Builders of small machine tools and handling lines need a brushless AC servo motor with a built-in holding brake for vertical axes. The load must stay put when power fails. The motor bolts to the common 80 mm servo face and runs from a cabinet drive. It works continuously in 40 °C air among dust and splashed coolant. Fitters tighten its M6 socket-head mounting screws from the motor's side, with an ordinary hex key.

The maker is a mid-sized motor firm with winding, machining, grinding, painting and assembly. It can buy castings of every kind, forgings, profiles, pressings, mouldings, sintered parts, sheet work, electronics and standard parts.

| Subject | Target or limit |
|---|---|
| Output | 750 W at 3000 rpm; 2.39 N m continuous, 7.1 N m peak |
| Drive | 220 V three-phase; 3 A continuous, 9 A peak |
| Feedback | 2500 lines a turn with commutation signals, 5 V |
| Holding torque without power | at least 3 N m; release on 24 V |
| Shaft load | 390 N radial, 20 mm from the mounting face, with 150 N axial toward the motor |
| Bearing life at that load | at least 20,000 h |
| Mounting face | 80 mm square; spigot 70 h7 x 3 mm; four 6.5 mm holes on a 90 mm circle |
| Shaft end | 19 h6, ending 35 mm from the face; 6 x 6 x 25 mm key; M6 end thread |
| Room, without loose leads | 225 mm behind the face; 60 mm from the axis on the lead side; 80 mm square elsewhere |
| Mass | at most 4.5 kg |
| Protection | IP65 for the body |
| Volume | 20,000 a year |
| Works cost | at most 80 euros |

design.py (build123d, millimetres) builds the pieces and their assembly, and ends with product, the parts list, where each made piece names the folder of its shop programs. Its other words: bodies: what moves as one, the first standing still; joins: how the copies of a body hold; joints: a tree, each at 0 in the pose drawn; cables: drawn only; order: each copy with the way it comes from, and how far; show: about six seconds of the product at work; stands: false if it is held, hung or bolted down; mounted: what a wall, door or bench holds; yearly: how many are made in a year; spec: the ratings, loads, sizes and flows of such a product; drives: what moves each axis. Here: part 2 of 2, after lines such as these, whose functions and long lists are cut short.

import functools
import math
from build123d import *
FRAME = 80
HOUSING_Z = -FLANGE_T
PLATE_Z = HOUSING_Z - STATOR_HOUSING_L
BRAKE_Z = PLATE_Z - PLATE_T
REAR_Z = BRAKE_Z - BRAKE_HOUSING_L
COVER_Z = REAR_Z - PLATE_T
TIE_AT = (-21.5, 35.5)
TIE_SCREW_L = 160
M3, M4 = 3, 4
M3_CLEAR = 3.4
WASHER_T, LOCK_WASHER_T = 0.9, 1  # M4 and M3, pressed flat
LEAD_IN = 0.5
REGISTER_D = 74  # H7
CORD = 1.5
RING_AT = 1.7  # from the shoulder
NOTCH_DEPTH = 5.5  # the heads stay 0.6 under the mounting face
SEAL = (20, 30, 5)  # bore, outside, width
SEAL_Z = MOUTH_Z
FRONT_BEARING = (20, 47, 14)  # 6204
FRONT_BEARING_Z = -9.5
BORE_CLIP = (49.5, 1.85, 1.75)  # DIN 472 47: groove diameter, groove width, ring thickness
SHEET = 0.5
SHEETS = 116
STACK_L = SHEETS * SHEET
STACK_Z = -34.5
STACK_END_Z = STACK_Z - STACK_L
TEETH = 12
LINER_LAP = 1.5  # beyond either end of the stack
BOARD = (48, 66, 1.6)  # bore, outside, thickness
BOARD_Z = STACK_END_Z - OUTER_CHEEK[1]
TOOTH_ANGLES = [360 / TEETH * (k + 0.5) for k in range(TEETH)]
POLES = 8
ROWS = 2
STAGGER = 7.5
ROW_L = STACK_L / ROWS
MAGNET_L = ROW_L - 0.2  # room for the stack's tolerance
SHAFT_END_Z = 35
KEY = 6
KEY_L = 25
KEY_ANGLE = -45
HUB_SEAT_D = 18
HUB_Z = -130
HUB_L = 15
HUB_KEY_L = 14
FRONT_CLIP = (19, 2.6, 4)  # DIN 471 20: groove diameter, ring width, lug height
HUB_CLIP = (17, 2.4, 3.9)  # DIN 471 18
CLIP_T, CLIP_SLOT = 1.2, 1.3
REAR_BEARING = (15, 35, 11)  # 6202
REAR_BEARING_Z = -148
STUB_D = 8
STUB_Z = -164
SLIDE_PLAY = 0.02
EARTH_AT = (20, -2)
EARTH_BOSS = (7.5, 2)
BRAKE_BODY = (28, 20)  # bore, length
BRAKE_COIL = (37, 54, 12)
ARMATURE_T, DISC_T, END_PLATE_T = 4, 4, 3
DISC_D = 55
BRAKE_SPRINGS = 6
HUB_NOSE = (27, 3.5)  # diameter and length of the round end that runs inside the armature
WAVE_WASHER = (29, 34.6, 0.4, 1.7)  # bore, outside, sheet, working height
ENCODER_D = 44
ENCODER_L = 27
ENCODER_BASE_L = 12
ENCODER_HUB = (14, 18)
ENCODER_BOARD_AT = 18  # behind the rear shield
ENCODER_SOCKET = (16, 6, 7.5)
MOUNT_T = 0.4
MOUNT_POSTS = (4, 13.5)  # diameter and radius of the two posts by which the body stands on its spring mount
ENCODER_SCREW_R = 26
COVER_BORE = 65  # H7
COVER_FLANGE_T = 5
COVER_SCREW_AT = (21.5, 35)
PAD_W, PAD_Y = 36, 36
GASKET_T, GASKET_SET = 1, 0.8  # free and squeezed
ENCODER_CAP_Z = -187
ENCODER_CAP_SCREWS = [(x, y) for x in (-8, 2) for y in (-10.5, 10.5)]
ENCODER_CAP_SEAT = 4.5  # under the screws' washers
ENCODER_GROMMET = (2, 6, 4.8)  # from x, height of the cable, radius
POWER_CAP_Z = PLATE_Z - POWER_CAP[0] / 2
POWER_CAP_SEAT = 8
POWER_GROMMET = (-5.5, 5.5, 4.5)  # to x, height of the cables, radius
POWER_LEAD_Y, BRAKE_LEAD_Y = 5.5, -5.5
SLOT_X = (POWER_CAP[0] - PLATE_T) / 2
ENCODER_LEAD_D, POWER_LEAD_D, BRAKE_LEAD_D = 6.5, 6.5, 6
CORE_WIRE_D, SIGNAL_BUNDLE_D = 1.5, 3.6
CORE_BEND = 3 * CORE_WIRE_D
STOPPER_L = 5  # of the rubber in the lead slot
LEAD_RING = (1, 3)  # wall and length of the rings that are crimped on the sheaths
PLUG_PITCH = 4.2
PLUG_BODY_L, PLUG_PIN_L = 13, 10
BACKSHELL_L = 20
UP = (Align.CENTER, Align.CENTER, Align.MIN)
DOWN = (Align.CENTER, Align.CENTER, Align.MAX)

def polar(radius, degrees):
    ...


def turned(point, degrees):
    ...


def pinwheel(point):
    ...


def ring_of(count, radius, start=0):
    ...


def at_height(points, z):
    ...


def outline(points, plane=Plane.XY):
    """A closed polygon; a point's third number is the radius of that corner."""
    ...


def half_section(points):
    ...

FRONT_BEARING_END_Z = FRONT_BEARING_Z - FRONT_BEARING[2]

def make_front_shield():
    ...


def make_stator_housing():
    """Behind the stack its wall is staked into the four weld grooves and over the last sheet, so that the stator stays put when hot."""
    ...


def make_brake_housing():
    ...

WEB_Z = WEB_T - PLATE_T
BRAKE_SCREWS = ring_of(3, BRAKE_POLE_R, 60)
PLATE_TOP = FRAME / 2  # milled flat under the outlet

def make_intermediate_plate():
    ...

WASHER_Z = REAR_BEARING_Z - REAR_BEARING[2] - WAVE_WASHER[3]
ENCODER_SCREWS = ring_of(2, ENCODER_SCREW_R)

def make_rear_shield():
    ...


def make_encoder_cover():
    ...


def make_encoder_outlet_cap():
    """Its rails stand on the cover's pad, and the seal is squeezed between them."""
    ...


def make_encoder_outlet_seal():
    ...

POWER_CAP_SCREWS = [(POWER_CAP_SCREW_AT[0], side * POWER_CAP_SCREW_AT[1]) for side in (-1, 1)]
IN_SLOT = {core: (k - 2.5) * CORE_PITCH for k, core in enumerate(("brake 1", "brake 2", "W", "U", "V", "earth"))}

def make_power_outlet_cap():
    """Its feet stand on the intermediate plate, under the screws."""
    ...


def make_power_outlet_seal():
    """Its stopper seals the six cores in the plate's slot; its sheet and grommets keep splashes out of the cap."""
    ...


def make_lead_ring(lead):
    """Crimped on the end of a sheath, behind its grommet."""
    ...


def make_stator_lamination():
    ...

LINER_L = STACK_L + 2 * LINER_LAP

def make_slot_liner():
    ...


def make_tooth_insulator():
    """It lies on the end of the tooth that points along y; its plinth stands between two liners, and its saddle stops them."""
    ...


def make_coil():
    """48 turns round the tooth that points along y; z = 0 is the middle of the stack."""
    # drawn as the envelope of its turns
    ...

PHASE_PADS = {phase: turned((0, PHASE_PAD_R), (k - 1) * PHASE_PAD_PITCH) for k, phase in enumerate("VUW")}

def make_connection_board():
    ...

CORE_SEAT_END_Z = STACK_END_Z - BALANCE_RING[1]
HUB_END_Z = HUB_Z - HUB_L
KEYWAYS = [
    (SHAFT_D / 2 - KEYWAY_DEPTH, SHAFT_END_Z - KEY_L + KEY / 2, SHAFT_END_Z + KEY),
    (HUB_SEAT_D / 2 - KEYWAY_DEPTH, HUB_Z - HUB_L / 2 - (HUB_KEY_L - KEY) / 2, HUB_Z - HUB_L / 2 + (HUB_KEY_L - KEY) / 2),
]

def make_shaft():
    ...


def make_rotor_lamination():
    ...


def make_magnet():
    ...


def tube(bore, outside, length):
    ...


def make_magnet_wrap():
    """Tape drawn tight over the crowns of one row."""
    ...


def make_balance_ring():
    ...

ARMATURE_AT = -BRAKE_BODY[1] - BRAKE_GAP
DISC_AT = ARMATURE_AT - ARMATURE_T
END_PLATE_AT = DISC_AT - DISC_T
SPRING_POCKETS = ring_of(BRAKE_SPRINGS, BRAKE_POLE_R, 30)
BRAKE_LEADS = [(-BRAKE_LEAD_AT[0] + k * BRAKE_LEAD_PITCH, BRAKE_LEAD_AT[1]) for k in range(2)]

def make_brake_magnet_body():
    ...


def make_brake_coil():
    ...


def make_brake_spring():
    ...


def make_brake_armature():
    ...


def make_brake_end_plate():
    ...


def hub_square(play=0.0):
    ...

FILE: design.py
def make_brake_disc():
    with BuildPart() as disc:
        Cylinder(DISC_D / 2, DISC_T, align=UP)
        extrude(hub_square(0.1), amount=DISC_T, mode=Mode.SUBTRACT)
    return disc.part


def make_brake_hub():
    nose, length = HUB_NOSE
    with BuildPart() as hub:
        extrude(hub_square(), amount=HUB_L - length)
        chamfer(hub.edges().group_by(Axis.Z)[-1], 0.3)
        Cylinder(nose / 2, HUB_L, align=UP)
        Hole(HUB_SEAT_D / 2)
        chamfer(hub.edges().group_by(Axis.Z)[-1], LEAD_IN)
        Box(KEY + 0.02, HUB_SEAT_D / 2 + 2.8, 2 * HUB_L, align=(Align.CENTER, Align.MIN, Align.CENTER), mode=Mode.SUBTRACT)
    return hub.part


# ================================================================ Bought: encoder, with the rear shield's face at z = 0

HUB_AT = STUB_Z - COVER_Z
ENCODER_POSTS = ring_of(3, ENCODER_D / 2 - 3, 30)
SOCKET_AT = -ENCODER_BOARD_AT - BOARD[2]


def make_encoder_mount():
    with BuildPart() as mount:
        with BuildSketch():
            Circle(16)
            SlotCenterToCenter(2 * ENCODER_SCREW_R, 6)
            Circle(11, mode=Mode.SUBTRACT)
            with Locations(*ENCODER_SCREWS):
                Circle(M3_CLEAR / 2 - 0.1, mode=Mode.SUBTRACT)
        extrude(amount=-MOUNT_T)
    return mount.part


def make_encoder_body():
    """It is fixed to the spring mount's ring midway between the wings, so that it follows the shaft's end along the axis."""
    r, bore = ENCODER_D / 2, ENCODER_HUB[0] / 2 + 0.05
    with BuildPart() as body:
        revolve(half_section([(15, -2), (15, -3), (r, -3), (r, -ENCODER_BASE_L), (bore, -ENCODER_BASE_L), (bore, -2)]), Axis.Z)
        with Locations(*at_height(ring_of(2, MOUNT_POSTS[1], 90), -MOUNT_T)):
            Cylinder(MOUNT_POSTS[0] / 2, 3, align=DOWN)
        with Locations(*at_height(ENCODER_POSTS, -ENCODER_BASE_L)):
            Cylinder(1.5, ENCODER_BOARD_AT - ENCODER_BASE_L, align=DOWN)
        with Locations((0, -14, -ENCODER_BASE_L)):  # lamp under the code tracks
            Cylinder(2.5, 1.5, align=DOWN)
    return body.part


def make_encoder_hub():
    """Hollow shaft with the glass code disc."""
    r, end, disc = ENCODER_HUB[0] / 2, HUB_AT - ENCODER_HUB[1], -ENCODER_BASE_L - 2.5
    with BuildPart() as hub:
        revolve(half_section([
            (STUB_D / 2 + 0.3, HUB_AT), (r, HUB_AT), (r, disc + 2), (r + 3, disc + 2), (r + 3, disc), (16.5, disc), (16.5, disc - 1), (r, disc - 1), (r, end),
            (M4 / 2 + 0.15, end), (M4 / 2 + 0.15, end + 2), (STUB_D / 2, end + 2), (STUB_D / 2, HUB_AT - 0.3),
        ]), Axis.Z)
    return hub.part


def make_encoder_board():
    with BuildPart() as board:
        with Locations((0, 0, SOCKET_AT)):
            add(tube(ENCODER_HUB[0] + 2, ENCODER_D - 3, BOARD[2]))
        with Locations((0, -14, -ENCODER_BOARD_AT)):
            Box(8, 6, 1.8, align=UP)
        with Locations((-14, -2, SOCKET_AT), (14, -2, SOCKET_AT)):  # line drivers
            Box(4, 10, 1.6, align=DOWN)
        with Locations((0, -14, SOCKET_AT)):  # comparators
            Box(9, 4, 1.6, align=DOWN)
    return board.part


ENCODER_LEAD_AT = SOCKET_AT - ENCODER_SOCKET[2] - 2
SOCKET_Y = 13


def make_encoder_socket():
    """The keyed socket on the board, with the lead's plug in it."""
    width, depth, height = ENCODER_SOCKET
    with BuildPart() as socket:
        with Locations((0, SOCKET_Y, SOCKET_AT)):
            Box(width, depth, height, align=DOWN)
        with Locations((0, SOCKET_Y, SOCKET_AT - height)):
            Box(width - 2, depth - 1.5, 3.5, align=DOWN)
    return socket.part


def make_encoder_shell():
    r = ENCODER_D / 2
    with BuildPart() as shell:
        revolve(half_section([
            (r, -ENCODER_BASE_L), (r, -ENCODER_L, 1.5), (5, -ENCODER_L), (5, 1 - ENCODER_L), (r - 1, 1 - ENCODER_L), (r - 1, -ENCODER_BASE_L),
        ]), Axis.Z)
        with Locations((0, SOCKET_Y - ENCODER_SOCKET[1] / 2 - 0.5, SOCKET_AT - 2)):
            Box(ENCODER_SOCKET[0] + 1, r, ENCODER_L, align=(Align.CENTER, Align.MIN, Align.MAX), mode=Mode.SUBTRACT)
    return shell.part


# ================================================================ Bought: standard parts

def ball_track(bore, outside):
    """Radius of the balls' circle, and of a ball."""
    return (bore + outside) / 4, 0.145 * (outside - bore)


def make_inner_ring(bore, outside, width):
    pitch, ball = ball_track(bore, outside)
    with BuildPart() as ring:
        add(tube(bore, 2 * pitch - 1.3 * ball, width))
        chamfer(ring.edges().filter_by(GeomType.CIRCLE).sort_by(SortBy.RADIUS)[:2], LEAD_IN)
        with Locations((0, 0, width / 2)):
            Torus(pitch, ball + SLIDE_PLAY, mode=Mode.SUBTRACT)
    return ring.part


def make_outer_ring(bore, outside, width):
    """With the balls and both seals, which lie a little below its faces."""
    # the balls are drawn as their envelope
    r, (pitch, ball) = outside / 2, ball_track(bore, outside)
    lip, land = pitch - 0.65 * ball + 0.05, pitch + ball
    side = [(lip, 0.4), (land, 0.4), (land, 0), (r - LEAD_IN, 0), (r, LEAD_IN)]
    with BuildPart() as ring:
        revolve(half_section([*side, *[(x, width - z) for x, z in reversed(side)]]), Axis.Z)
        with Locations((0, 0, width / 2)):
            Torus(pitch, ball)
    return ring.part


def make_shaft_seal():
    """DIN 3760 type A; the air side lies on z = 0."""
    r, outer, w = SEAL[0] / 2, SEAL[1] / 2, SEAL[2]
    with BuildPart() as seal:
        revolve(half_section([
            (r + 1, 0), (outer - 0.3, 0), (outer, -0.3), (outer, -w + 0.4), (outer - 0.3, -w), (outer - 1.3, -w), (outer - 1.3, -1.2),
            (r + 1.9, -1.2), (r + 1.9, -w + 0.3), (r + 0.8, -w + 0.3), (r - 0.1, -w + 1.2), (r + 0.9, -1.1),
        ]), Axis.Z)
    return seal.part


def make_o_ring(outside):
    with BuildPart() as ring:
        Torus((outside - CORD) / 2, CORD / 2)
    return ring.part


def make_wave_washer():
    bore, outside, sheet, height = WAVE_WASHER
    wave = (height - sheet) / 2
    rims = [Edge.make_spline([(*polar(d / 2, a), wave + wave * math.cos(math.radians(3 * a))) for a in range(0, 360, 10)], periodic=True) for d in (bore, outside)]
    with BuildPart() as washer:
        extrude(Face.make_surface_from_curves(*rims), amount=sheet, dir=(0, 0, 1))
    return washer.part


def make_shaft_circlip(groove, back, lug):
    inner, gap, hole = groove / 2, 3.6, 2
    across = (gap + lug) / 2
    with BuildPart() as ring:
        with BuildSketch() as flat:
            with Locations((0, 0.2 * back)):
                Circle(inner + 0.8 * back)
            with Locations((-across, -0.6 * inner), (across, -0.6 * inner)):
                Rectangle(lug, inner + lug, align=(Align.CENTER, Align.MAX))
            Circle(inner + lug, mode=Mode.INTERSECT)
            Circle(inner, mode=Mode.SUBTRACT)
            Rectangle(gap, inner + 2 * lug, align=(Align.CENTER, Align.MAX), mode=Mode.SUBTRACT)
            fillet(flat.vertices(), 0.15 * back)
            with Locations(*[(side * across, -math.sqrt((inner + lug - hole) ** 2 - across**2)) for side in (-1, 1)]):
                Circle(hole / 2, mode=Mode.SUBTRACT)
        extrude(amount=CLIP_T)
    return ring.part


def make_bore_circlip():
    outer, back, lug, gap, hole = BORE_CLIP[0] / 2, 4.4, 6.4, 7.3, 2.5
    reach, across = outer - lug + hole, gap / 2 + hole
    turn = math.asin(across / reach)
    with BuildPart() as ring:
        with BuildSketch() as flat:
            Circle(outer + back)
            with Locations((0, -0.2 * back)):
                Circle(outer - 0.8 * back, mode=Mode.SUBTRACT)
            with Locations(Rot(Z=math.degrees(turn))):
                with Locations((-gap / 4, -outer)):
                    Rectangle(2 * hole + gap / 2, 2 * lug)
            mirror(about=Plane.YZ)
            Circle(outer, mode=Mode.INTERSECT)
            Rectangle(gap, 2 * outer, align=(Align.CENTER, Align.MAX), mode=Mode.SUBTRACT)
            fillet(flat.vertices(), 0.2 * back)
            with Locations(*[(side * across, -reach * math.cos(turn)) for side in (-1, 1)]):
                Circle(hole / 2, mode=Mode.SUBTRACT)
        extrude(amount=BORE_CLIP[2])
    return ring.part


def make_key(length, square_end=False):
    """DIN 6885 A, or C with its square end toward +x."""
    with BuildPart() as key:
        with BuildSketch():
            SlotOverall(length, KEY)
            if square_end:
                Rectangle(length / 2, KEY, align=(Align.MIN, Align.CENTER))
        extrude(amount=KEY)
        chamfer(key.faces().sort_by(Axis.Z)[0].edges() + key.faces().sort_by(Axis.Z)[-1].edges(), 0.3)
    return key.part


CAP_HEADS = {4: (7, 4, 3), 3: (5.5, 3, 2.5), 2.5: (4.5, 2.5, 2)}  # ISO 4762: head diameter, height, key


def make_cap_screw(d, length):
    head, height, key = CAP_HEADS[d]
    with BuildPart() as screw:
        Cylinder(head / 2, height, align=UP)
        Cylinder(d / 2, length, align=DOWN)
        chamfer(screw.edges().group_by(Axis.Z)[0] + screw.edges().group_by(Axis.Z)[-1], d / 10)
        with BuildSketch(Plane.XY.offset(height)):
            RegularPolygon(key / 2, 6, major_radius=False)
        extrude(amount=-0.55 * height, mode=Mode.SUBTRACT)
    return screw.part


def make_pan_screw(length):
    """ISO 7045 M3."""
    with BuildPart() as screw:
        revolve(half_section([(0, -length), (1.15, -length), (1.5, 0.35 - length), (1.5, 0), (2.8, 0), (2.8, 2.4, 1.3), (0, 2.4)]), Axis.Z)
        with BuildSketch(Plane.XY.offset(2.4)):
            Rectangle(2.9, 0.7)
            Rectangle(0.7, 2.9)
        extrude(amount=-1.4, mode=Mode.SUBTRACT)
    return screw.part


def make_spring_washer(bore, outside, thickness):
    with BuildPart() as washer:
        add(tube(bore, outside, thickness))
        with Locations(Location((outside / 2, 0, thickness / 2), (30, 0, 0))):
            Box(outside / 2, 0.3, 4 * thickness, mode=Mode.SUBTRACT)
    return washer.part


TERMINAL_T, TERMINAL_L, BARREL_D = 0.7, 11, 3.2
EARTH_ANGLE = 10


def make_earth_terminal():
    with BuildPart() as terminal:
        with BuildSketch():
            Circle(2.9)
            Rectangle(BARREL_D - 0.4, TERMINAL_L - 4, align=(Align.CENTER, Align.MIN))
            Circle(1.6, mode=Mode.SUBTRACT)
        extrude(amount=TERMINAL_T)
        with BuildSketch(Plane.XZ.offset(-TERMINAL_L)):
            with Locations((0, BARREL_D / 2)):
                Circle(BARREL_D / 2)
                Circle(0.9, mode=Mode.SUBTRACT)
        extrude(amount=5)
    return terminal.part


def make_plug(columns, rows, lead, backshell=0):
    """A latching plug of 4.2 mm pitch; its lead comes in along z, at the origin."""
    width, height, boot = columns * PLUG_PITCH + 1.4, rows * PLUG_PITCH + 1.4, backshell or 6
    with BuildPart() as plug:
        with BuildSketch():
            RectangleRounded(lead + (8 if backshell else 1.5), lead + (4 if backshell else 1.5), 3)
        with BuildSketch(Plane.XY.offset(boot / 2 if backshell else boot)):
            RectangleRounded(width + bool(backshell) * 2, height + bool(backshell) * 2, 1)
        loft()
        if backshell:
            with Locations((0, 0, boot / 2)):
                Box(width + 2, height + 2, boot / 2 + 4, align=UP)
        with Locations((0, 0, boot)):
            Box(width, height, PLUG_BODY_L, align=UP)
        with BuildSketch(Plane.XY.offset(boot + PLUG_BODY_L)):
            with GridLocations(PLUG_PITCH, PLUG_PITCH, columns, rows):
                RectangleRounded(3.6, 3.6, 0.6)
                Circle(1.1, mode=Mode.SUBTRACT)
        extrude(amount=PLUG_PIN_L)
        y, z = height / 2, boot + PLUG_BODY_L
        latch = [(y - 0.5, z - 3), (y + 2, z - 3), (y + 2, z - 8), (y + 3.5, z - 8), (y + 3.2, z + 8), (y + 1, z + 6), (y + 2, z + 6), (y + 2, z - 1), (y - 0.5, z - 1)]
        extrude(outline(latch, Plane.YZ), amount=2, both=True)
        Cylinder(lead / 2, 4, align=UP, mode=Mode.SUBTRACT)
    return plug.part


# ================================================================ Places

AXIS_HEIGHT = FRAME / 2
MOTOR = Plane(origin=(0, 0, AXIS_HEIGHT), x_dir=(0, 1, 0), z_dir=(1, 0, 0)).location
FLIP = Rot(Y=180)
ENCODER_OUTLET = Pos(ENCODER_CAP_Z, 0, AXIS_HEIGHT + PAD_Y)
POWER_OUTLET = Pos(POWER_CAP_Z, 0, AXIS_HEIGHT + PLATE_TOP)
EARTH_Z = PLATE_Z + WEB_Z + EARTH_BOSS[1]
MAGNET_ROWS = [STACK_Z - (row + 0.5) * ROW_L - MAGNET_L / 2 for row in range(ROWS)]
O_RINGS = [HOUSING_Z - RING_AT, PLATE_Z + RING_AT, BRAKE_Z - RING_AT, REAR_Z + RING_AT]


def station(z, point=(0, 0), angle=0):
    return MOTOR * Pos(*point, z) * Rot(Z=angle)


def on_shaft(z, angle=0):
    return station(z, angle=KEY_ANGLE + angle)


def in_keyway(z, floor):
    return on_shaft(z) * Plane(origin=(0, floor, 0), x_dir=(0, 0, 1), z_dir=(0, 1, 0)).location


# Where the M3 screws bear, each on its lock washer
M3_SEATS = {
    "Cover screw": [station(COVER_Z - COVER_FLANGE_T, p) * FLIP for p in pinwheel(COVER_SCREW_AT)],
    "Brake screw": [station(BRAKE_Z - BRAKE_BODY[1], p) * FLIP for p in BRAKE_SCREWS],
    "Earth screw": [station(EARTH_Z + TERMINAL_T, EARTH_AT)],
    "Encoder mount screw": [station(COVER_Z - MOUNT_T, p) * FLIP for p in ENCODER_SCREWS],
    "Encoder outlet screw": [ENCODER_OUTLET * Pos(*p, ENCODER_CAP_SEAT) for p in ENCODER_CAP_SCREWS],
}
ON_WASHER = Pos(Z=LOCK_WASHER_T)

# ---- Leads, each from inside its outlet through the tied bundle to its plug
# Each passes the band twice
# The bundle is tied for shipping, at bends of two diameters; it is undone before use
ENCODER_LEAD_HEIGHT = AXIS_HEIGHT + PAD_Y + ENCODER_GROMMET[1]
POWER_LEAD_HEIGHT = AXIS_HEIGHT + PLATE_TOP + POWER_GROMMET[1]
POWER_SHEATH_X = POWER_CAP_Z + POWER_GROMMET[0] + LEAD_RING[1]
ENCODER_PATH = [
    (ENCODER_CAP_Z + ENCODER_GROMMET[0] - LEAD_RING[1], 0, ENCODER_LEAD_HEIGHT), (ENCODER_CAP_Z + 13, 0, ENCODER_LEAD_HEIGHT),
    (-157, -3.5, 84.5), (-142.5, -11.5, 88), (-129.5, -19.5, 93.5), (-115, -23, 97.5), (-100.5, -20.5, 100), (-86, -17.5, 101.5), (-71.5, -21.5, 101.5),
    (-57, -25, 102), (-45, -20.5, 102), (-39.5, -10.5, 102.5), (-42.5, 0, 103.5), (-52, 6, 104.5), (-64.5, 4.5, 105.5), (-76.5, -3, 105),
    (-89.5, -9, 106.5), (-103, -6, 110), (-117, 0.5, 112.5), (-132, 4.5, 112.5),
]
POWER_PATH = [
    (POWER_SHEATH_X, POWER_LEAD_Y, POWER_LEAD_HEIGHT), (POWER_CAP_Z - 10.5, POWER_LEAD_Y, POWER_LEAD_HEIGHT),
    (-135, 5.5, 84.5), (-146, 3.5, 86), (-155.5, -1, 90.5), (-160, -7, 98.5), (-157.5, -12.5, 108), (-149.5, -15.5, 116), (-137.5, -16, 120),
    (-124.5, -15.5, 120), (-111, -14.5, 116.5), (-98, -14.5, 111), (-84, -16, 107.5), (-71.5, -23, 110.5), (-59.5, -30.5, 116), (-46, -33, 120),
    (-34, -29, 118), (-29, -23, 110), (-31.5, -17.5, 99.5), (-42.5, -16.5, 91.5), (-56, -19, 88.5), (-71, -18, 91), (-84.5, -12.5, 98),
    (-100.5, -11, 103.5), (-118, -10.5, 107),
]
BRAKE_PATH = [
    (POWER_SHEATH_X, BRAKE_LEAD_Y, POWER_LEAD_HEIGHT), (POWER_CAP_Z - 10.5, BRAKE_LEAD_Y, POWER_LEAD_HEIGHT),
    (-136.5, -6.5, 90), (-146, -13, 98.5), (-150.5, -20, 109.5), (-149, -22, 122.5), (-142.5, -20.5, 133), (-131.5, -17, 138.5), (-119.5, -13.5, 136.5),
    (-108.5, -11, 129.5), (-98, -11.5, 120.5), (-86.5, -13, 114), (-74, -15.5, 113), (-63, -21, 112.5), (-52.5, -27, 113), (-42, -30.5, 112.5),
    (-33, -30, 108), (-28.5, -27, 99.5), (-30.5, -22.5, 90.5), (-38.5, -18, 84.5), (-49, -14, 84.5), (-59.5, -12, 91.5), (-68.5, -11, 102),
    (-80.5, -9, 110.5), (-95.5, -5.5, 115.5), (-108.5, -0.5, 123), (-123.5, 2, 128),
]
BAND_PLACE = Pos(-87, -12.5, 107) * Rot(Z=6) * Rot(Y=11) * Rot(X=71) * Plane.YZ.location
BAND_LOOP = (23.5, 15)
BAND_TURNS, BAND_TURN_W, BAND_T = 3, 2.4, 1.4
# slack behind the encoder, so that the cover comes off with the lead in it: station, place and heading
SIGNAL_LOOP = [(-195, (20, 0), 270), (-196.5, (0, -20), 180), (-197, (-21, 0), 90), (-196.5, (-10.5, 16.5), 40), (-193.5, (0, 33), 90)]
FORWARD, REARWARD, UPWARD = (1, 0, 0), (-1, 0, 0), (0, 0, 1)


def make_band():
    """Three turns round the bundle, side by side."""
    width, height = BAND_LOOP
    with BuildPart() as turn:
        with BuildSketch():
            SlotOverall(width + 2 * BAND_T, height + 2 * BAND_T)
            SlotOverall(width, height, mode=Mode.SUBTRACT)
        extrude(amount=BAND_TURN_W / 2, both=True)
        chamfer(turn.edges().group_by(Axis.Z)[0] + turn.edges().group_by(Axis.Z)[-1], 0.3)
    with BuildPart() as band:
        with Locations(*[(0, 0, (k - (BAND_TURNS - 1) / 2) * BAND_TURN_W) for k in range(BAND_TURNS)]):
            add(turn.part)
    return band.part


def headings(path):
    steps = [(Vector(b) - Vector(a)).normalized() for a, b in zip(path, path[1:])]
    level = Vector(math.copysign(1, steps[0].X), 0, 0)
    return [level, level, *[(a + b).normalized() for a, b in zip(steps[1:], steps[2:])], steps[-1]]


def plug_place(path, roll):
    return Plane(origin=Vector(path[-1]) - headings(path)[-1] * 4, x_dir=headings(path)[-1].cross(Vector(UPWARD)), z_dir=headings(path)[-1]).location * Rot(Z=roll)


def wire(d, finish, points):
    return {"d": d, "finish": finish, "through": [["frame", list(point), list(way)] for point, way in points]}


def lead(d, path):
    return wire(d, "black rubber", zip(path, headings(path)))


def inside(z, point):
    return z, point[0], AXIS_HEIGHT + point[1]


def in_window(core, start):
    """Where a core that starts at that point has turned up toward the slot."""
    shift = IN_SLOT[core] - start[0]
    return inside(POWER_CAP_Z + SLOT_X, (start[0] + shift / 2, start[1] + CORE_BEND)), (0, 0.8 * shift, CORE_BEND)


def through_slot(core, path, offset):
    """A core's way up through the stopper in the plate's slot, and back into its lead's sheath."""
    x, y, z = path[0]
    slot, across, end = POWER_CAP_Z + SLOT_X, IN_SLOT[core], y + offset[0]
    up = [(inside(slot, (across, PLATE_TOP + height)), UPWARD) for height in (-STOPPER_L, GASKET_SET)]
    bend = inside(slot - CORE_BEND, ((across + end) / 2, PLATE_TOP + GASKET_SET + CORE_BEND)), (-CORE_BEND, 0.8 * (end - across), 0)
    return [*up, bend, *[((x - depth, end, z + offset[1]), REARWARD) for depth in (0, LEAD_RING[1])]]


def on_sheath(path):
    return Plane(origin=path[0], z_dir=headings(path)[0]).location


def copies(piece, count, first=1):
    return [f"{piece}-{k}" for k in range(first, first + count)]


if __name__ == "__main__":
    stator_lamination, rotor_lamination = make_stator_lamination(), make_rotor_lamination()
    liner, insulator, coil, magnet, wrap = make_slot_liner(), make_tooth_insulator(), make_coil(), make_magnet(), make_magnet_wrap()
    balance_ring, o_ring, brake_spring = make_balance_ring(), make_o_ring(REGISTER_D), make_brake_spring()
    tie_screw, washer, lock_washer = make_cap_screw(4, TIE_SCREW_L), make_spring_washer(4.1, 7.6, WASHER_T), make_spring_washer(3.1, 5.6, LOCK_WASHER_T)
    cover_screw, pad_screw, short_screw = make_pan_screw(12), make_pan_screw(10), make_pan_screw(6)
    brake_screw, outlet_screw = make_cap_screw(3, 25), make_cap_screw(2.5, 12)
    assembly = Compound(children=[
        station(0) * make_front_shield(),  # Front shield-1
        station(HOUSING_Z) * make_stator_housing(),  # Stator housing-1
        station(PLATE_Z) * make_intermediate_plate(),  # Intermediate plate-1
        station(BRAKE_Z) * make_brake_housing(),  # Brake housing-1
        station(REAR_Z) * make_rear_shield(),  # Rear shield-1
        station(COVER_Z) * make_encoder_cover(),  # Encoder cover-1
        *[station(z) * o_ring for z in O_RINGS],  # Housing O-ring
        station(COVER_Z - RING_AT) * make_o_ring(COVER_BORE),  # Cover O-ring-1
        *[station(-NOTCH_DEPTH, p) * washer for p in pinwheel(TIE_AT)],  # Spring washer
        *[station(WASHER_T - NOTCH_DEPTH, p) * tie_screw for p in pinwheel(TIE_AT)],  # Tie screw
        *[seat * lock_washer for seats in M3_SEATS.values() for seat in seats],  # Lock washer
        *[seat * ON_WASHER * cover_screw for seat in M3_SEATS["Cover screw"]],  # Cover screw
        *[station(STACK_Z - (k + 1) * SHEET) * stator_lamination for k in range(SHEETS)],  # Stator lamination
        *[station(STACK_END_Z - LINER_LAP, angle=a - 180 / TEETH) * liner for a in TOOTH_ANGLES],  # Slot liner
        *[station(STACK_Z, angle=a) * insulator for a in TOOTH_ANGLES],  # Tooth insulator
        *[station(STACK_END_Z, angle=a) * FLIP * insulator for a in TOOTH_ANGLES],  # Tooth insulator
        *[station(STACK_Z - STACK_L / 2, angle=a) * coil for a in TOOTH_ANGLES],  # Coil
        station(BOARD_Z - BOARD[2]) * make_connection_board(),  # Connection board-1
        on_shaft(0) * make_shaft(),  # Shaft-1
        in_keyway(SHAFT_END_Z - KEY_L / 2, KEYWAYS[0][0]) * make_key(KEY_L, True),  # Output key-1
        in_keyway(HUB_Z - HUB_L / 2, KEYWAYS[1][0]) * make_key(HUB_KEY_L),  # Hub key-1
        *[on_shaft(z) * balance_ring for z in (STACK_Z, CORE_SEAT_END_Z)],  # Balance ring
        *[on_shaft(STACK_Z - (k + 1) * SHEET, STAGGER * (k * ROWS // SHEETS)) * rotor_lamination for k in range(SHEETS)],  # Rotor lamination
        *[on_shaft(z, STAGGER * row + 360 / POLES * k) * magnet for row, z in enumerate(MAGNET_ROWS) for k in range(POLES)],  # Magnet
        *[on_shaft(z, STAGGER * row) * wrap for row, z in enumerate(MAGNET_ROWS)],  # Magnet wrap
        on_shaft(FRONT_BEARING_END_Z) * make_inner_ring(*FRONT_BEARING),  # Front bearing inner ring-1
        station(FRONT_BEARING_END_Z) * make_outer_ring(*FRONT_BEARING),  # Front bearing outer ring-1
        station(FRONT_BEARING_END_Z - BORE_CLIP[2]) * make_bore_circlip(),  # Bore circlip-1
        on_shaft(FRONT_BEARING_Z) * make_shaft_circlip(*FRONT_CLIP),  # Bearing circlip-1
        station(SEAL_Z) * make_shaft_seal(),  # Shaft seal-1
        on_shaft(REAR_BEARING_Z - REAR_BEARING[2]) * make_inner_ring(*REAR_BEARING),  # Rear bearing inner ring-1
        station(REAR_BEARING_Z - REAR_BEARING[2]) * make_outer_ring(*REAR_BEARING),  # Rear bearing outer ring-1
        station(WASHER_Z) * make_wave_washer(),  # Wave washer-1
        station(BRAKE_Z) * make_brake_magnet_body(),  # Brake magnet body-1
        station(BRAKE_Z - BRAKE_BODY[1] + 0.5) * make_brake_coil(),  # Brake coil-1
        *[station(BRAKE_Z + ARMATURE_AT, p) * brake_spring for p in SPRING_POCKETS],  # Brake spring
        station(BRAKE_Z + DISC_AT) * make_brake_armature(),  # Brake armature-1
        on_shaft(BRAKE_Z + END_PLATE_AT) * make_brake_disc(),  # Brake disc-1
        station(BRAKE_Z + END_PLATE_AT - END_PLATE_T) * make_brake_end_plate(),  # Brake end plate-1
        on_shaft(HUB_END_Z) * make_brake_hub(),  # Brake hub-1
        on_shaft(HUB_END_Z - CLIP_T) * make_shaft_circlip(*HUB_CLIP),  # Hub circlip-1
        *[seat * ON_WASHER * brake_screw for seat in M3_SEATS["Brake screw"]],  # Brake screw
        station(EARTH_Z, EARTH_AT, EARTH_ANGLE) * make_earth_terminal(),  # Earth terminal-1
        M3_SEATS["Earth screw"][0] * ON_WASHER * short_screw,  # Earth screw-1
        station(COVER_Z) * make_encoder_mount(),  # Encoder spring mount-1
        station(COVER_Z) * make_encoder_body(),  # Encoder body-1
        on_shaft(COVER_Z) * make_encoder_hub(),  # Encoder hub and disc-1
        station(COVER_Z) * make_encoder_board(),  # Encoder board-1
        station(COVER_Z) * make_encoder_socket(),  # Encoder socket-1
        station(COVER_Z) * make_encoder_shell(),  # Encoder shell-1
        on_shaft(STUB_Z - ENCODER_HUB[1]) * FLIP * washer,  # Spring washer-5
        on_shaft(STUB_Z - ENCODER_HUB[1] - WASHER_T) * FLIP * make_cap_screw(4, 12),  # Encoder centre screw-1
        *[seat * ON_WASHER * short_screw for seat in M3_SEATS["Encoder mount screw"]],  # Encoder mount screw
        ENCODER_OUTLET * make_encoder_outlet_seal(),  # Encoder outlet seal-1
        ENCODER_OUTLET * make_encoder_outlet_cap(),  # Encoder outlet cap-1
        *[seat * ON_WASHER * pad_screw for seat in M3_SEATS["Encoder outlet screw"]],  # Encoder outlet screw
        POWER_OUTLET * make_power_outlet_seal(),  # Power outlet seal-1
        POWER_OUTLET * make_power_outlet_cap(),  # Power outlet cap-1
        *[POWER_OUTLET * Pos(*p, POWER_CAP_SEAT) * outlet_screw for p in POWER_CAP_SCREWS],  # Power outlet screw
        on_sheath(POWER_PATH) * make_lead_ring(POWER_LEAD_D),  # Lead ring-1
        on_sheath(ENCODER_PATH) * make_lead_ring(ENCODER_LEAD_D),  # Lead ring-2
        on_sheath(BRAKE_PATH) * make_lead_ring(BRAKE_LEAD_D),  # Brake lead ring-1
        plug_place(POWER_PATH, 180) * make_plug(2, 2, POWER_LEAD_D),  # Power plug-1
        plug_place(BRAKE_PATH, 90) * make_plug(2, 1, BRAKE_LEAD_D),  # Brake plug-1
        plug_place(ENCODER_PATH, 90) * make_plug(5, 3, ENCODER_LEAD_D, BACKSHELL_L),  # Encoder plug-1
        BAND_PLACE * make_band(),  # Band-1
    ])


def made(folder, material, finish, **more):
    return {"folder": folder, "material": material, "finish": finish, **more}


def bought(name, material, finish, grams, **more):
    return {"bought": name, "material": material, "finish": finish, "grams": grams, **more}


def put(names, way=None, travel=0, **more):
    names = [names] if isinstance(names, str) else names
    return {"put": names, **({"from": list(way), "travel": travel} if way else {}), **more}


def screwed(screw, way, travel):
    """Two steps: the lock washers under these M3 screws, then the screws."""
    names = [name for name, seats in M3_SEATS.items() for _ in seats]
    count = names.count(screw)
    return put(copies("Lock washer", count, names.index(screw) + 1), way, travel), put(copies(screw, count), way, travel)


def outward(angle):
    return (0, *polar(1, angle))


BLACK = "#202423 paint"
BRAKE = "spring-applied holding brake 4 N m, 24 V 12 W, 68 x 33"
ENCODER = "hollow-shaft optical encoder 2500 lines with UVW tracks, 5 V 1 W, 44 x 27, bore 8"
STATOR_SHEETS, ROTOR_SHEETS = copies("Stator lamination", SHEETS), copies("Rotor lamination", SHEETS)
LINERS, COILS, MAGNETS, WRAPS = copies("Slot liner", TEETH), copies("Coil", TEETH), copies("Magnet", ROWS * POLES), copies("Magnet wrap", ROWS)
FRONT_INSULATORS, REAR_INSULATORS = copies("Tooth insulator", TEETH), copies("Tooth insulator", TEETH, TEETH + 1)
BRAKE_PARTS = ["Brake magnet body-1", "Brake coil-1", *copies("Brake spring", BRAKE_SPRINGS), "Brake armature-1", "Brake disc-1", "Brake end plate-1"]
ENCODER_PARTS = ["Encoder body-1", "Encoder spring mount-1", "Encoder hub and disc-1", "Encoder board-1", "Encoder socket-1", "Encoder shell-1"]
ON_AXIS = [0, 0, AXIS_HEIGHT]
PHASE_COLOURS = {"U": "black plastic", "V": "blue plastic", "W": "brown plastic"}
IN_SHEATH = dict(zip(("earth", "U", "W", "V", "brake 2", "brake 1"), ring_of(4, 1.3, 45) + ring_of(2, 0.9)))
BARREL_END = Vector(EARTH_AT) + Vector(turned((0, TERMINAL_L - 1), EARTH_ANGLE))

product = {
    "name": "AC servo motor, 80 mm flange, 750 W, with brake",
    "yearly": 20000,
    "pieces": {
        "Front shield": made("front_shield", "aluminium A380", BLACK),
        "Stator housing": made("stator_housing", "aluminium 6063-T6", BLACK, set=True),
        "Intermediate plate": made("intermediate_plate", "aluminium A380", BLACK),
        "Brake housing": made("brake_housing", "aluminium 6063-T6", BLACK),
        "Rear shield": made("rear_shield", "aluminium A380", BLACK),
        "Encoder cover": made("encoder_cover", "aluminium A380", BLACK),
        "Encoder outlet cap": made("encoder_outlet_cap", "aluminium A380", BLACK),
        "Power outlet cap": made("power_outlet_cap", "aluminium A380", BLACK),
        "Encoder outlet seal": made("encoder_outlet_seal", "rubber NBR", "black rubber"),
        "Power outlet seal": made("power_outlet_seal", "rubber NBR", "black rubber"),
        "Stator lamination": made("stator_lamination", "electrical steel M400-50A", "steel"),
        "Slot liner": made("slot_liner", "PET", "white plastic"),
        "Tooth insulator": made("tooth_insulator", "PA6-GF30 V0", "#e8e0c8 plastic"),
        "Connection board": made("connection_board", "FR4", "green"),
        "Shaft": made("shaft", "steel C45", "bright steel"),
        "Rotor lamination": made("rotor_lamination", "electrical steel M400-50A", "steel"),
        "Balance ring": made("balance_ring", "brass C360", "brass"),
        "Coil": bought("enamelled copper winding wire 0.63 mm, grade 1, class 155, 48 turns", "copper", "copper", 20),
        "Magnet": bought("sintered NdFeB N42SH arc magnet 14 x 3.3 x 28.8, nickel plated", "neodymium", "nickel", 8.3),
        "Magnet wrap": bought("aramid banding tape in epoxy, 0.2 mm", "aramid fibre", "#c9a63c plastic", 1.1),
        "Output key": bought("parallel key DIN6885 C 6 x 6 x 25, steel C45", "steel C45", "blackened steel", 6.8),
        "Hub key": bought("parallel key DIN6885 A 6 x 6 x 14, steel C45", "steel C45", "bright steel", 3.6),
        "Front bearing inner ring": {"bought": "BEARING 6204"},
        "Front bearing outer ring": {"bought": "BEARING 6204"},
        "Rear bearing inner ring": {"bought": "BEARING 6202"},
        "Rear bearing outer ring": {"bought": "BEARING 6202"},
        "Wave washer": bought("wave spring washer for bearing 6202, 34.6 x 29 x 0.4, 60 N", "spring steel", "bright steel", 0.9, flexible=True),
        "Bore circlip": bought("bore circlip DIN 472 47 x 1.75, groove 49.5 x 1.85", "spring steel", "blackened spring steel", 6.5),
        "Bearing circlip": bought("shaft circlip DIN 471 20 x 1.2, groove 19 x 1.3", "spring steel", "blackened spring steel", 1.3),
        "Hub circlip": bought("shaft circlip DIN 471 18 x 1.2, groove 17 x 1.3", "spring steel", "blackened spring steel", 1.1),
        "Shaft seal": bought("rotary shaft seal 20 x 30 x 5, type A, nbr", "rubber NBR", "black rubber", 3.5),
        "Housing O-ring": {"bought": "ORING 71x1.5"},
        "Cover O-ring": {"bought": "ORING 62x1.5"},
        "Brake magnet body": bought(BRAKE, "mild steel S235", "zinc steel", 350),
        "Brake coil": bought(BRAKE, "copper, potted", "copper", 85),
        "Brake spring": bought(BRAKE, "spring steel", "blackened spring steel", 0.5),
        "Brake armature": bought(BRAKE, "mild steel S235", "nitrided grey steel", 84),

        "Brake disc": bought(BRAKE, "resin friction lining", "#4a3a28 plastic", 13),
        "Brake end plate": bought(BRAKE, "mild steel S235", "zinc steel", 57),
        "Brake hub": bought("square hub 28 x 15 with a round nose, bore 18 with keyway, sold with the brake", "sintered steel", "steel", 47),
        "Encoder body": bought(ENCODER, "aluminium", "aluminium", 38),
        "Encoder spring mount": bought(ENCODER, "stainless spring steel 301", "bright steel", 1.8),
        "Encoder hub and disc": bought(ENCODER, "stainless steel and glass", "bright steel", 19),
        "Encoder board": bought(ENCODER, "FR4", "green", 5),
        "Encoder socket": bought(ENCODER, "PA6", "white plastic", 1.5),
        "Encoder shell": bought(ENCODER, "PC", "black plastic", 3.6),
        "Tie screw": bought(f"through bolt, socket head, M4 x {TIE_SCREW_L}, class 8.8", "bolt steel 23MnB4", "zinc steel", 16.8,
                            threads=[{"male": True, "d": 4, "pitch": 0.7, "from": [0, 0, 20 - TIE_SCREW_L], "to": [0, 0, -TIE_SCREW_L]}]),
        "Spring washer": bought("spring lock washer M4, DIN 127 B, 4.1 x 7.6 x 0.9", "spring steel", "blackened spring steel", 0.2),
        "Lock washer": bought("spring lock washer M3, DIN 7980, square section, 3.1 x 5.6 x 1", "spring steel", "zinc steel", 0.1),
        "Cover screw": {"bought": "ISO7045 M3x12", "finish": "zinc steel"},
        "Brake screw": {"bought": "ISO4762 M3x25"},
        "Earth screw": {"bought": "ISO7045 M3x6"},
        "Earth terminal": bought("bare ring terminal 0.75 mm2, M3", "copper", "tin", 0.4),
        "Encoder centre screw": {"bought": "ISO4762 M4x12"},
        "Encoder mount screw": {"bought": "ISO7045 M3x6"},
        "Encoder outlet screw": {"bought": "ISO7045 M3x10", "finish": "zinc steel"},
        "Power outlet screw": {"bought": "ISO4762 M2.5x12", "finish": "zinc steel"},
        "Lead ring": bought("crimp ferrule for cable 6.5, 8.5 x 3", "brass C260", "brass", 0.6),
        "Brake lead ring": bought("crimp ferrule for cable 6, 8 x 3", "brass C260", "brass", 0.55),
        "Power plug": bought("latching cable plug, 4 poles, 4.2 mm pitch, 600 V 9 A", "PA6 V0", "black plastic", 4),
        "Brake plug": bought("latching cable plug, 2 poles, 4.2 mm pitch, 600 V 9 A", "PA6 V0", "black plastic", 2),
        "Encoder plug": bought("latching cable plug, 15 poles, 4.2 mm pitch, with cable clamp", "PA6 V0", "black plastic", 16),
        "Band": bought("rubber band for the leads, three turns", "rubber", "#7c827f plastic", 1.2),
    },
    "bodies": {
        "frame": ["Front shield-1"],
        "rotor": [
            "Shaft-1", "Output key-1", "Hub key-1", *copies("Balance ring", 2), *ROTOR_SHEETS, *MAGNETS, *WRAPS,
            "Front bearing inner ring-1", "Rear bearing inner ring-1", "Bearing circlip-1", "Brake hub-1", "Brake disc-1", "Hub circlip-1",
            "Encoder hub and disc-1", "Spring washer-5", "Encoder centre screw-1",
        ],
    },
    "joins": [
        *[[sheet, "Stator housing-1", "press"] for sheet in STATOR_SHEETS],
        *[[a, b, "weld"] for a, b in zip(STATOR_SHEETS, STATOR_SHEETS[1:])],  # laser seams along the four grooves
        ["Stator housing-1", STATOR_SHEETS[-1], "stake"],
        # each coil is wound over two insulators; the varnish that bonds coils, insulators and liners is left out
        *[[coil, insulator, "tie"] for coil, insulator in zip(2 * COILS, FRONT_INSULATORS + REAR_INSULATORS)],
        *[[coil, "Connection board-1", "solder"] for coil in COILS],
        *[[piece, "Shaft-1", "press"] for piece in (*ROTOR_SHEETS, *copies("Balance ring", 2), "Output key-1", "Hub key-1", "Front bearing inner ring-1", "Rear bearing inner ring-1")],
        # each magnet is bonded with epoxy to all the sheets under it, between two ribs
        *[[magnet, ROTOR_SHEETS[(2 * (k // POLES) + 1) * SHEETS // (2 * ROWS)], "magnet"] for k, magnet in enumerate(MAGNETS)],
        *[[magnet, WRAPS[k // POLES], "glue"] for k, magnet in enumerate(MAGNETS)],
        # thread locker, since the shaft turns both ways and the outlet's screws have no room for a washer
        ["Encoder centre screw-1", "Shaft-1", "glue"],
        *[[screw, "Intermediate plate-1", "glue"] for screw in copies("Power outlet screw", 2)],
        ["Shaft seal-1", "Front shield-1", "press"],
        # the circlips are sprung into their grooves with pliers
        ["Bore circlip-1", "Front shield-1", "snap"],
        ["Bearing circlip-1", "Shaft-1", "snap"],
        ["Hub circlip-1", "Shaft-1", "snap"],
    ],
    # The brake is drawn applied. When its coil is on, the armature lifts by BRAKE_GAP and the disc runs free; that stroke is no joint here
    "joints": [{"name": "shaft", "type": "hinge", "on": "frame", "moves": "rotor", "at": ON_AXIS, "axis": [1, 0, 0]}],
    # 12 slots, 8 poles, 192 turns a phase. Warm, that gives 50 V per 1000 rpm, 2.5 N m at the rated 3 A and 7.2 N m at 9 A; 3000 rpm
    "drives": [{"joint": "shaft", "by": ["Stator lamination-1", "Magnet-1"], "rated": 2.39, "peak": 7.1, "speed": 18000, "brake": True}],
    # Rails, all from the servo drive's cabinet:
    #   motor    three phases, 220 V, 3 A (9 A peak), from the drive's bridge: power plug, power lead (4 x 0.75 mm2), connection board, coils
    #   earth    the power lead's fourth core, to the ring terminal on the intermediate plate
    #   brake    24 V, 0.5 A, from the brake relay with its varistor: brake plug, brake lead (2 x 0.5 mm2), brake coil
    #   encoder  5 V, 0.2 A, from the drive's encoder input: encoder plug, screened lead (A, B, Z, U, V, W in pairs), encoder socket
    #   Fuses and the trips for overcurrent and overload are in that cabinet; the motor has none of its own.
    #   The machine's stop button opens the mains contactor and the brake relay; the brake's springs then hold the shaft.
    "cables": [
        lead(POWER_LEAD_D, POWER_PATH),
        lead(BRAKE_LEAD_D, BRAKE_PATH),
        lead(ENCODER_LEAD_D, ENCODER_PATH),
        *[wire(CORE_WIRE_D, PHASE_COLOURS[phase], [(inside(BOARD_Z - BOARD[2], pad), REARWARD), in_window(phase, pad), *through_slot(phase, POWER_PATH, IN_SHEATH[phase])]) for phase, pad in PHASE_PADS.items()],
        wire(CORE_WIRE_D, "#9ab520 plastic", [(inside(EARTH_Z + BARREL_D / 2, tuple(BARREL_END)), outward(90 + EARTH_ANGLE)), (inside(EARTH_Z - 0.5, (11, 22)), outward(120)), *through_slot("earth", POWER_PATH, IN_SHEATH["earth"])]),
        *[wire(CORE_WIRE_D, "red plastic", [
            (inside(BRAKE_Z - BRAKE_BODY[1] + BRAKE_COIL[2], p), FORWARD), (inside(BRAKE_Z - LEAD_IN, p), FORWARD), in_window(core, p), *through_slot(core, BRAKE_PATH, IN_SHEATH[core]),
        ]) for core, p in zip(("brake 1", "brake 2"), BRAKE_LEADS)],
        # the encoder lead's fourteen thin cores, stripped of their sheath, are drawn as one
        wire(SIGNAL_BUNDLE_D, "grey plastic", [(inside(COVER_Z + ENCODER_LEAD_AT, (ENCODER_SOCKET[0] / 2 - 1, SOCKET_Y)), outward(0)), *[(inside(z, p), outward(a)) for z, p, a in SIGNAL_LOOP], (ENCODER_PATH[0], FORWARD)]),
    ],
    "order": [
        {"group": "stator", "steps": [
            put(STATOR_SHEETS[0]),
            *[put(sheet, REARWARD, 5) for sheet in STATOR_SHEETS[1:]],
            put(LINERS, REARWARD, LINER_L + 2),
            put(FRONT_INSULATORS, FORWARD, 10),
            put(REAR_INSULATORS, REARWARD, 10),
            put(COILS, in_place="wound"),
            put("Connection board-1", REARWARD, 10),
            put("Stator housing-1", FORWARD, 80),  # at 150 C; staked when cold
        ]},
        {"group": "rotor", "steps": [
            put("Shaft-1"),
            put("Balance ring-1", REARWARD, 155),
            *[put(sheet, REARWARD, 150) for sheet in ROTOR_SHEETS],  # pressed on as two packs, each clocked by its ribs in a fixture
            put("Balance ring-2", REARWARD, 95),
            *[put(magnet, outward(KEY_ANGLE + STAGGER * (k // POLES) + 360 / POLES * k), 10) for k, magnet in enumerate(MAGNETS)],
            *[put(wrap, in_place="wound") for wrap in WRAPS],
            put("Hub key-1", outward(90 + KEY_ANGLE), 10),
        ]},
        {"group": "plate", "steps": [
            put("Intermediate plate-1"),
            put("Housing O-ring-2", FORWARD, 10),
            put("Housing O-ring-3", REARWARD, 10),
            put("Earth terminal-1", FORWARD, 10),
            *screwed("Earth screw", FORWARD, 15),
        ]},
        {"group": "rear end", "steps": [put("Rear shield-1"), put("Housing O-ring-4", FORWARD, 10), put("Cover O-ring-1", REARWARD, 10), put("Wave washer-1", FORWARD, 20)]},
        {"group": "front end", "steps": [
            put("Front shield-1"),
            put("Housing O-ring-1", REARWARD, 25),
            put(["Front bearing outer ring-1", "Front bearing inner ring-1"], REARWARD, 25),
            put("Bore circlip-1", REARWARD, 10),
        ]},
        # the motor is built on its shaft, which stands in the nest and takes the force of both bearings' presses, so that none goes through the balls
        put("@rotor"),
        put("@front end", FORWARD, 70),  # by a sleeve on the inner ring, through the seal's bore; the shaft stands on the shoulder of its stub
        put("Bearing circlip-1", FORWARD, 50),
        put("Shaft seal-1", FORWARD, 50),
        put("@stator", REARWARD, 180),  # on a guide, because the magnets pull hard
        put("@plate", REARWARD, 90),
        put(BRAKE_PARTS, REARWARD, 80),
        *screwed("Brake screw", REARWARD, 80),
        put("Brake hub-1", REARWARD, 55),
        put("Hub circlip-1", REARWARD, 40),
        put(["Rear bearing outer ring-1", "Rear bearing inner ring-1"], REARWARD, 40),  # by a sleeve on the inner ring; the shaft stands on its output end
        put("Brake housing-1", REARWARD, 80),
        put("@rear end", REARWARD, 40),
        put(copies("Spring washer", 4), FORWARD, 10),
        put(copies("Tie screw", 4), FORWARD, 170),  # crosswise, to 1.2 N m
        put(ENCODER_PARTS, REARWARD, 25),  # turned to electrical zero while direct current holds the rotor
        put("Spring washer-5", REARWARD, 20),
        put("Encoder centre screw-1", REARWARD, 30),
        *screwed("Encoder mount screw", REARWARD, 40),
        put("Encoder cover-1", REARWARD, 45),
        *screwed("Cover screw", REARWARD, 50),
        put(["Encoder outlet seal-1", "Power outlet seal-1"], UPWARD, 15),
        put([*copies("Lead ring", 2), "Brake lead ring-1"], UPWARD, 15),
        put(["Encoder outlet cap-1", "Power outlet cap-1"], UPWARD, 15),
        *screwed("Encoder outlet screw", UPWARD, 20),
        put(copies("Power outlet screw", 2), UPWARD, 20),
        put("Output key-1", outward(90 + KEY_ANGLE), 10),
        # the cores are threaded through slot, seals and sheaths as the pieces go on, and rings and plugs are crimped on along the leads
        put("Power plug-1", UPWARD, 40),
        put("Encoder plug-1", UPWARD, 40),
        put("Brake plug-1", UPWARD, 40),
        put("Band-1", in_place="wound"),
    ],
    "show": [{"move": {"shaft": 180}, "seconds": 1}, {"move": {"shaft": 0}, "seconds": 1}, {"move": {"shaft": 1440}, "seconds": 4, "steady": True}],
    "spec": {
        "grams": 3760,
        "volts": 220,
        "watts": 750,
        "ip": 65,  # the body; the plugs are not sealed
        "mates": [["Front shield-1", "PCD 90"], ["Shaft-1", "M6"]],
        "loads": [
            {"joint": "shaft", "newton_metres": 7.1},
            {"on": "Shaft-1", "newtons": 390, "way": [0, 0, -1], "at": [20, 0, AXIS_HEIGHT]},
            {"on": "Shaft-1", "newtons": 150, "way": list(REARWARD), "at": [SHAFT_END_Z, 0, AXIS_HEIGHT]},
        ],
    },
    "stands": False,
    "mounted": ["Front shield-1"],
}
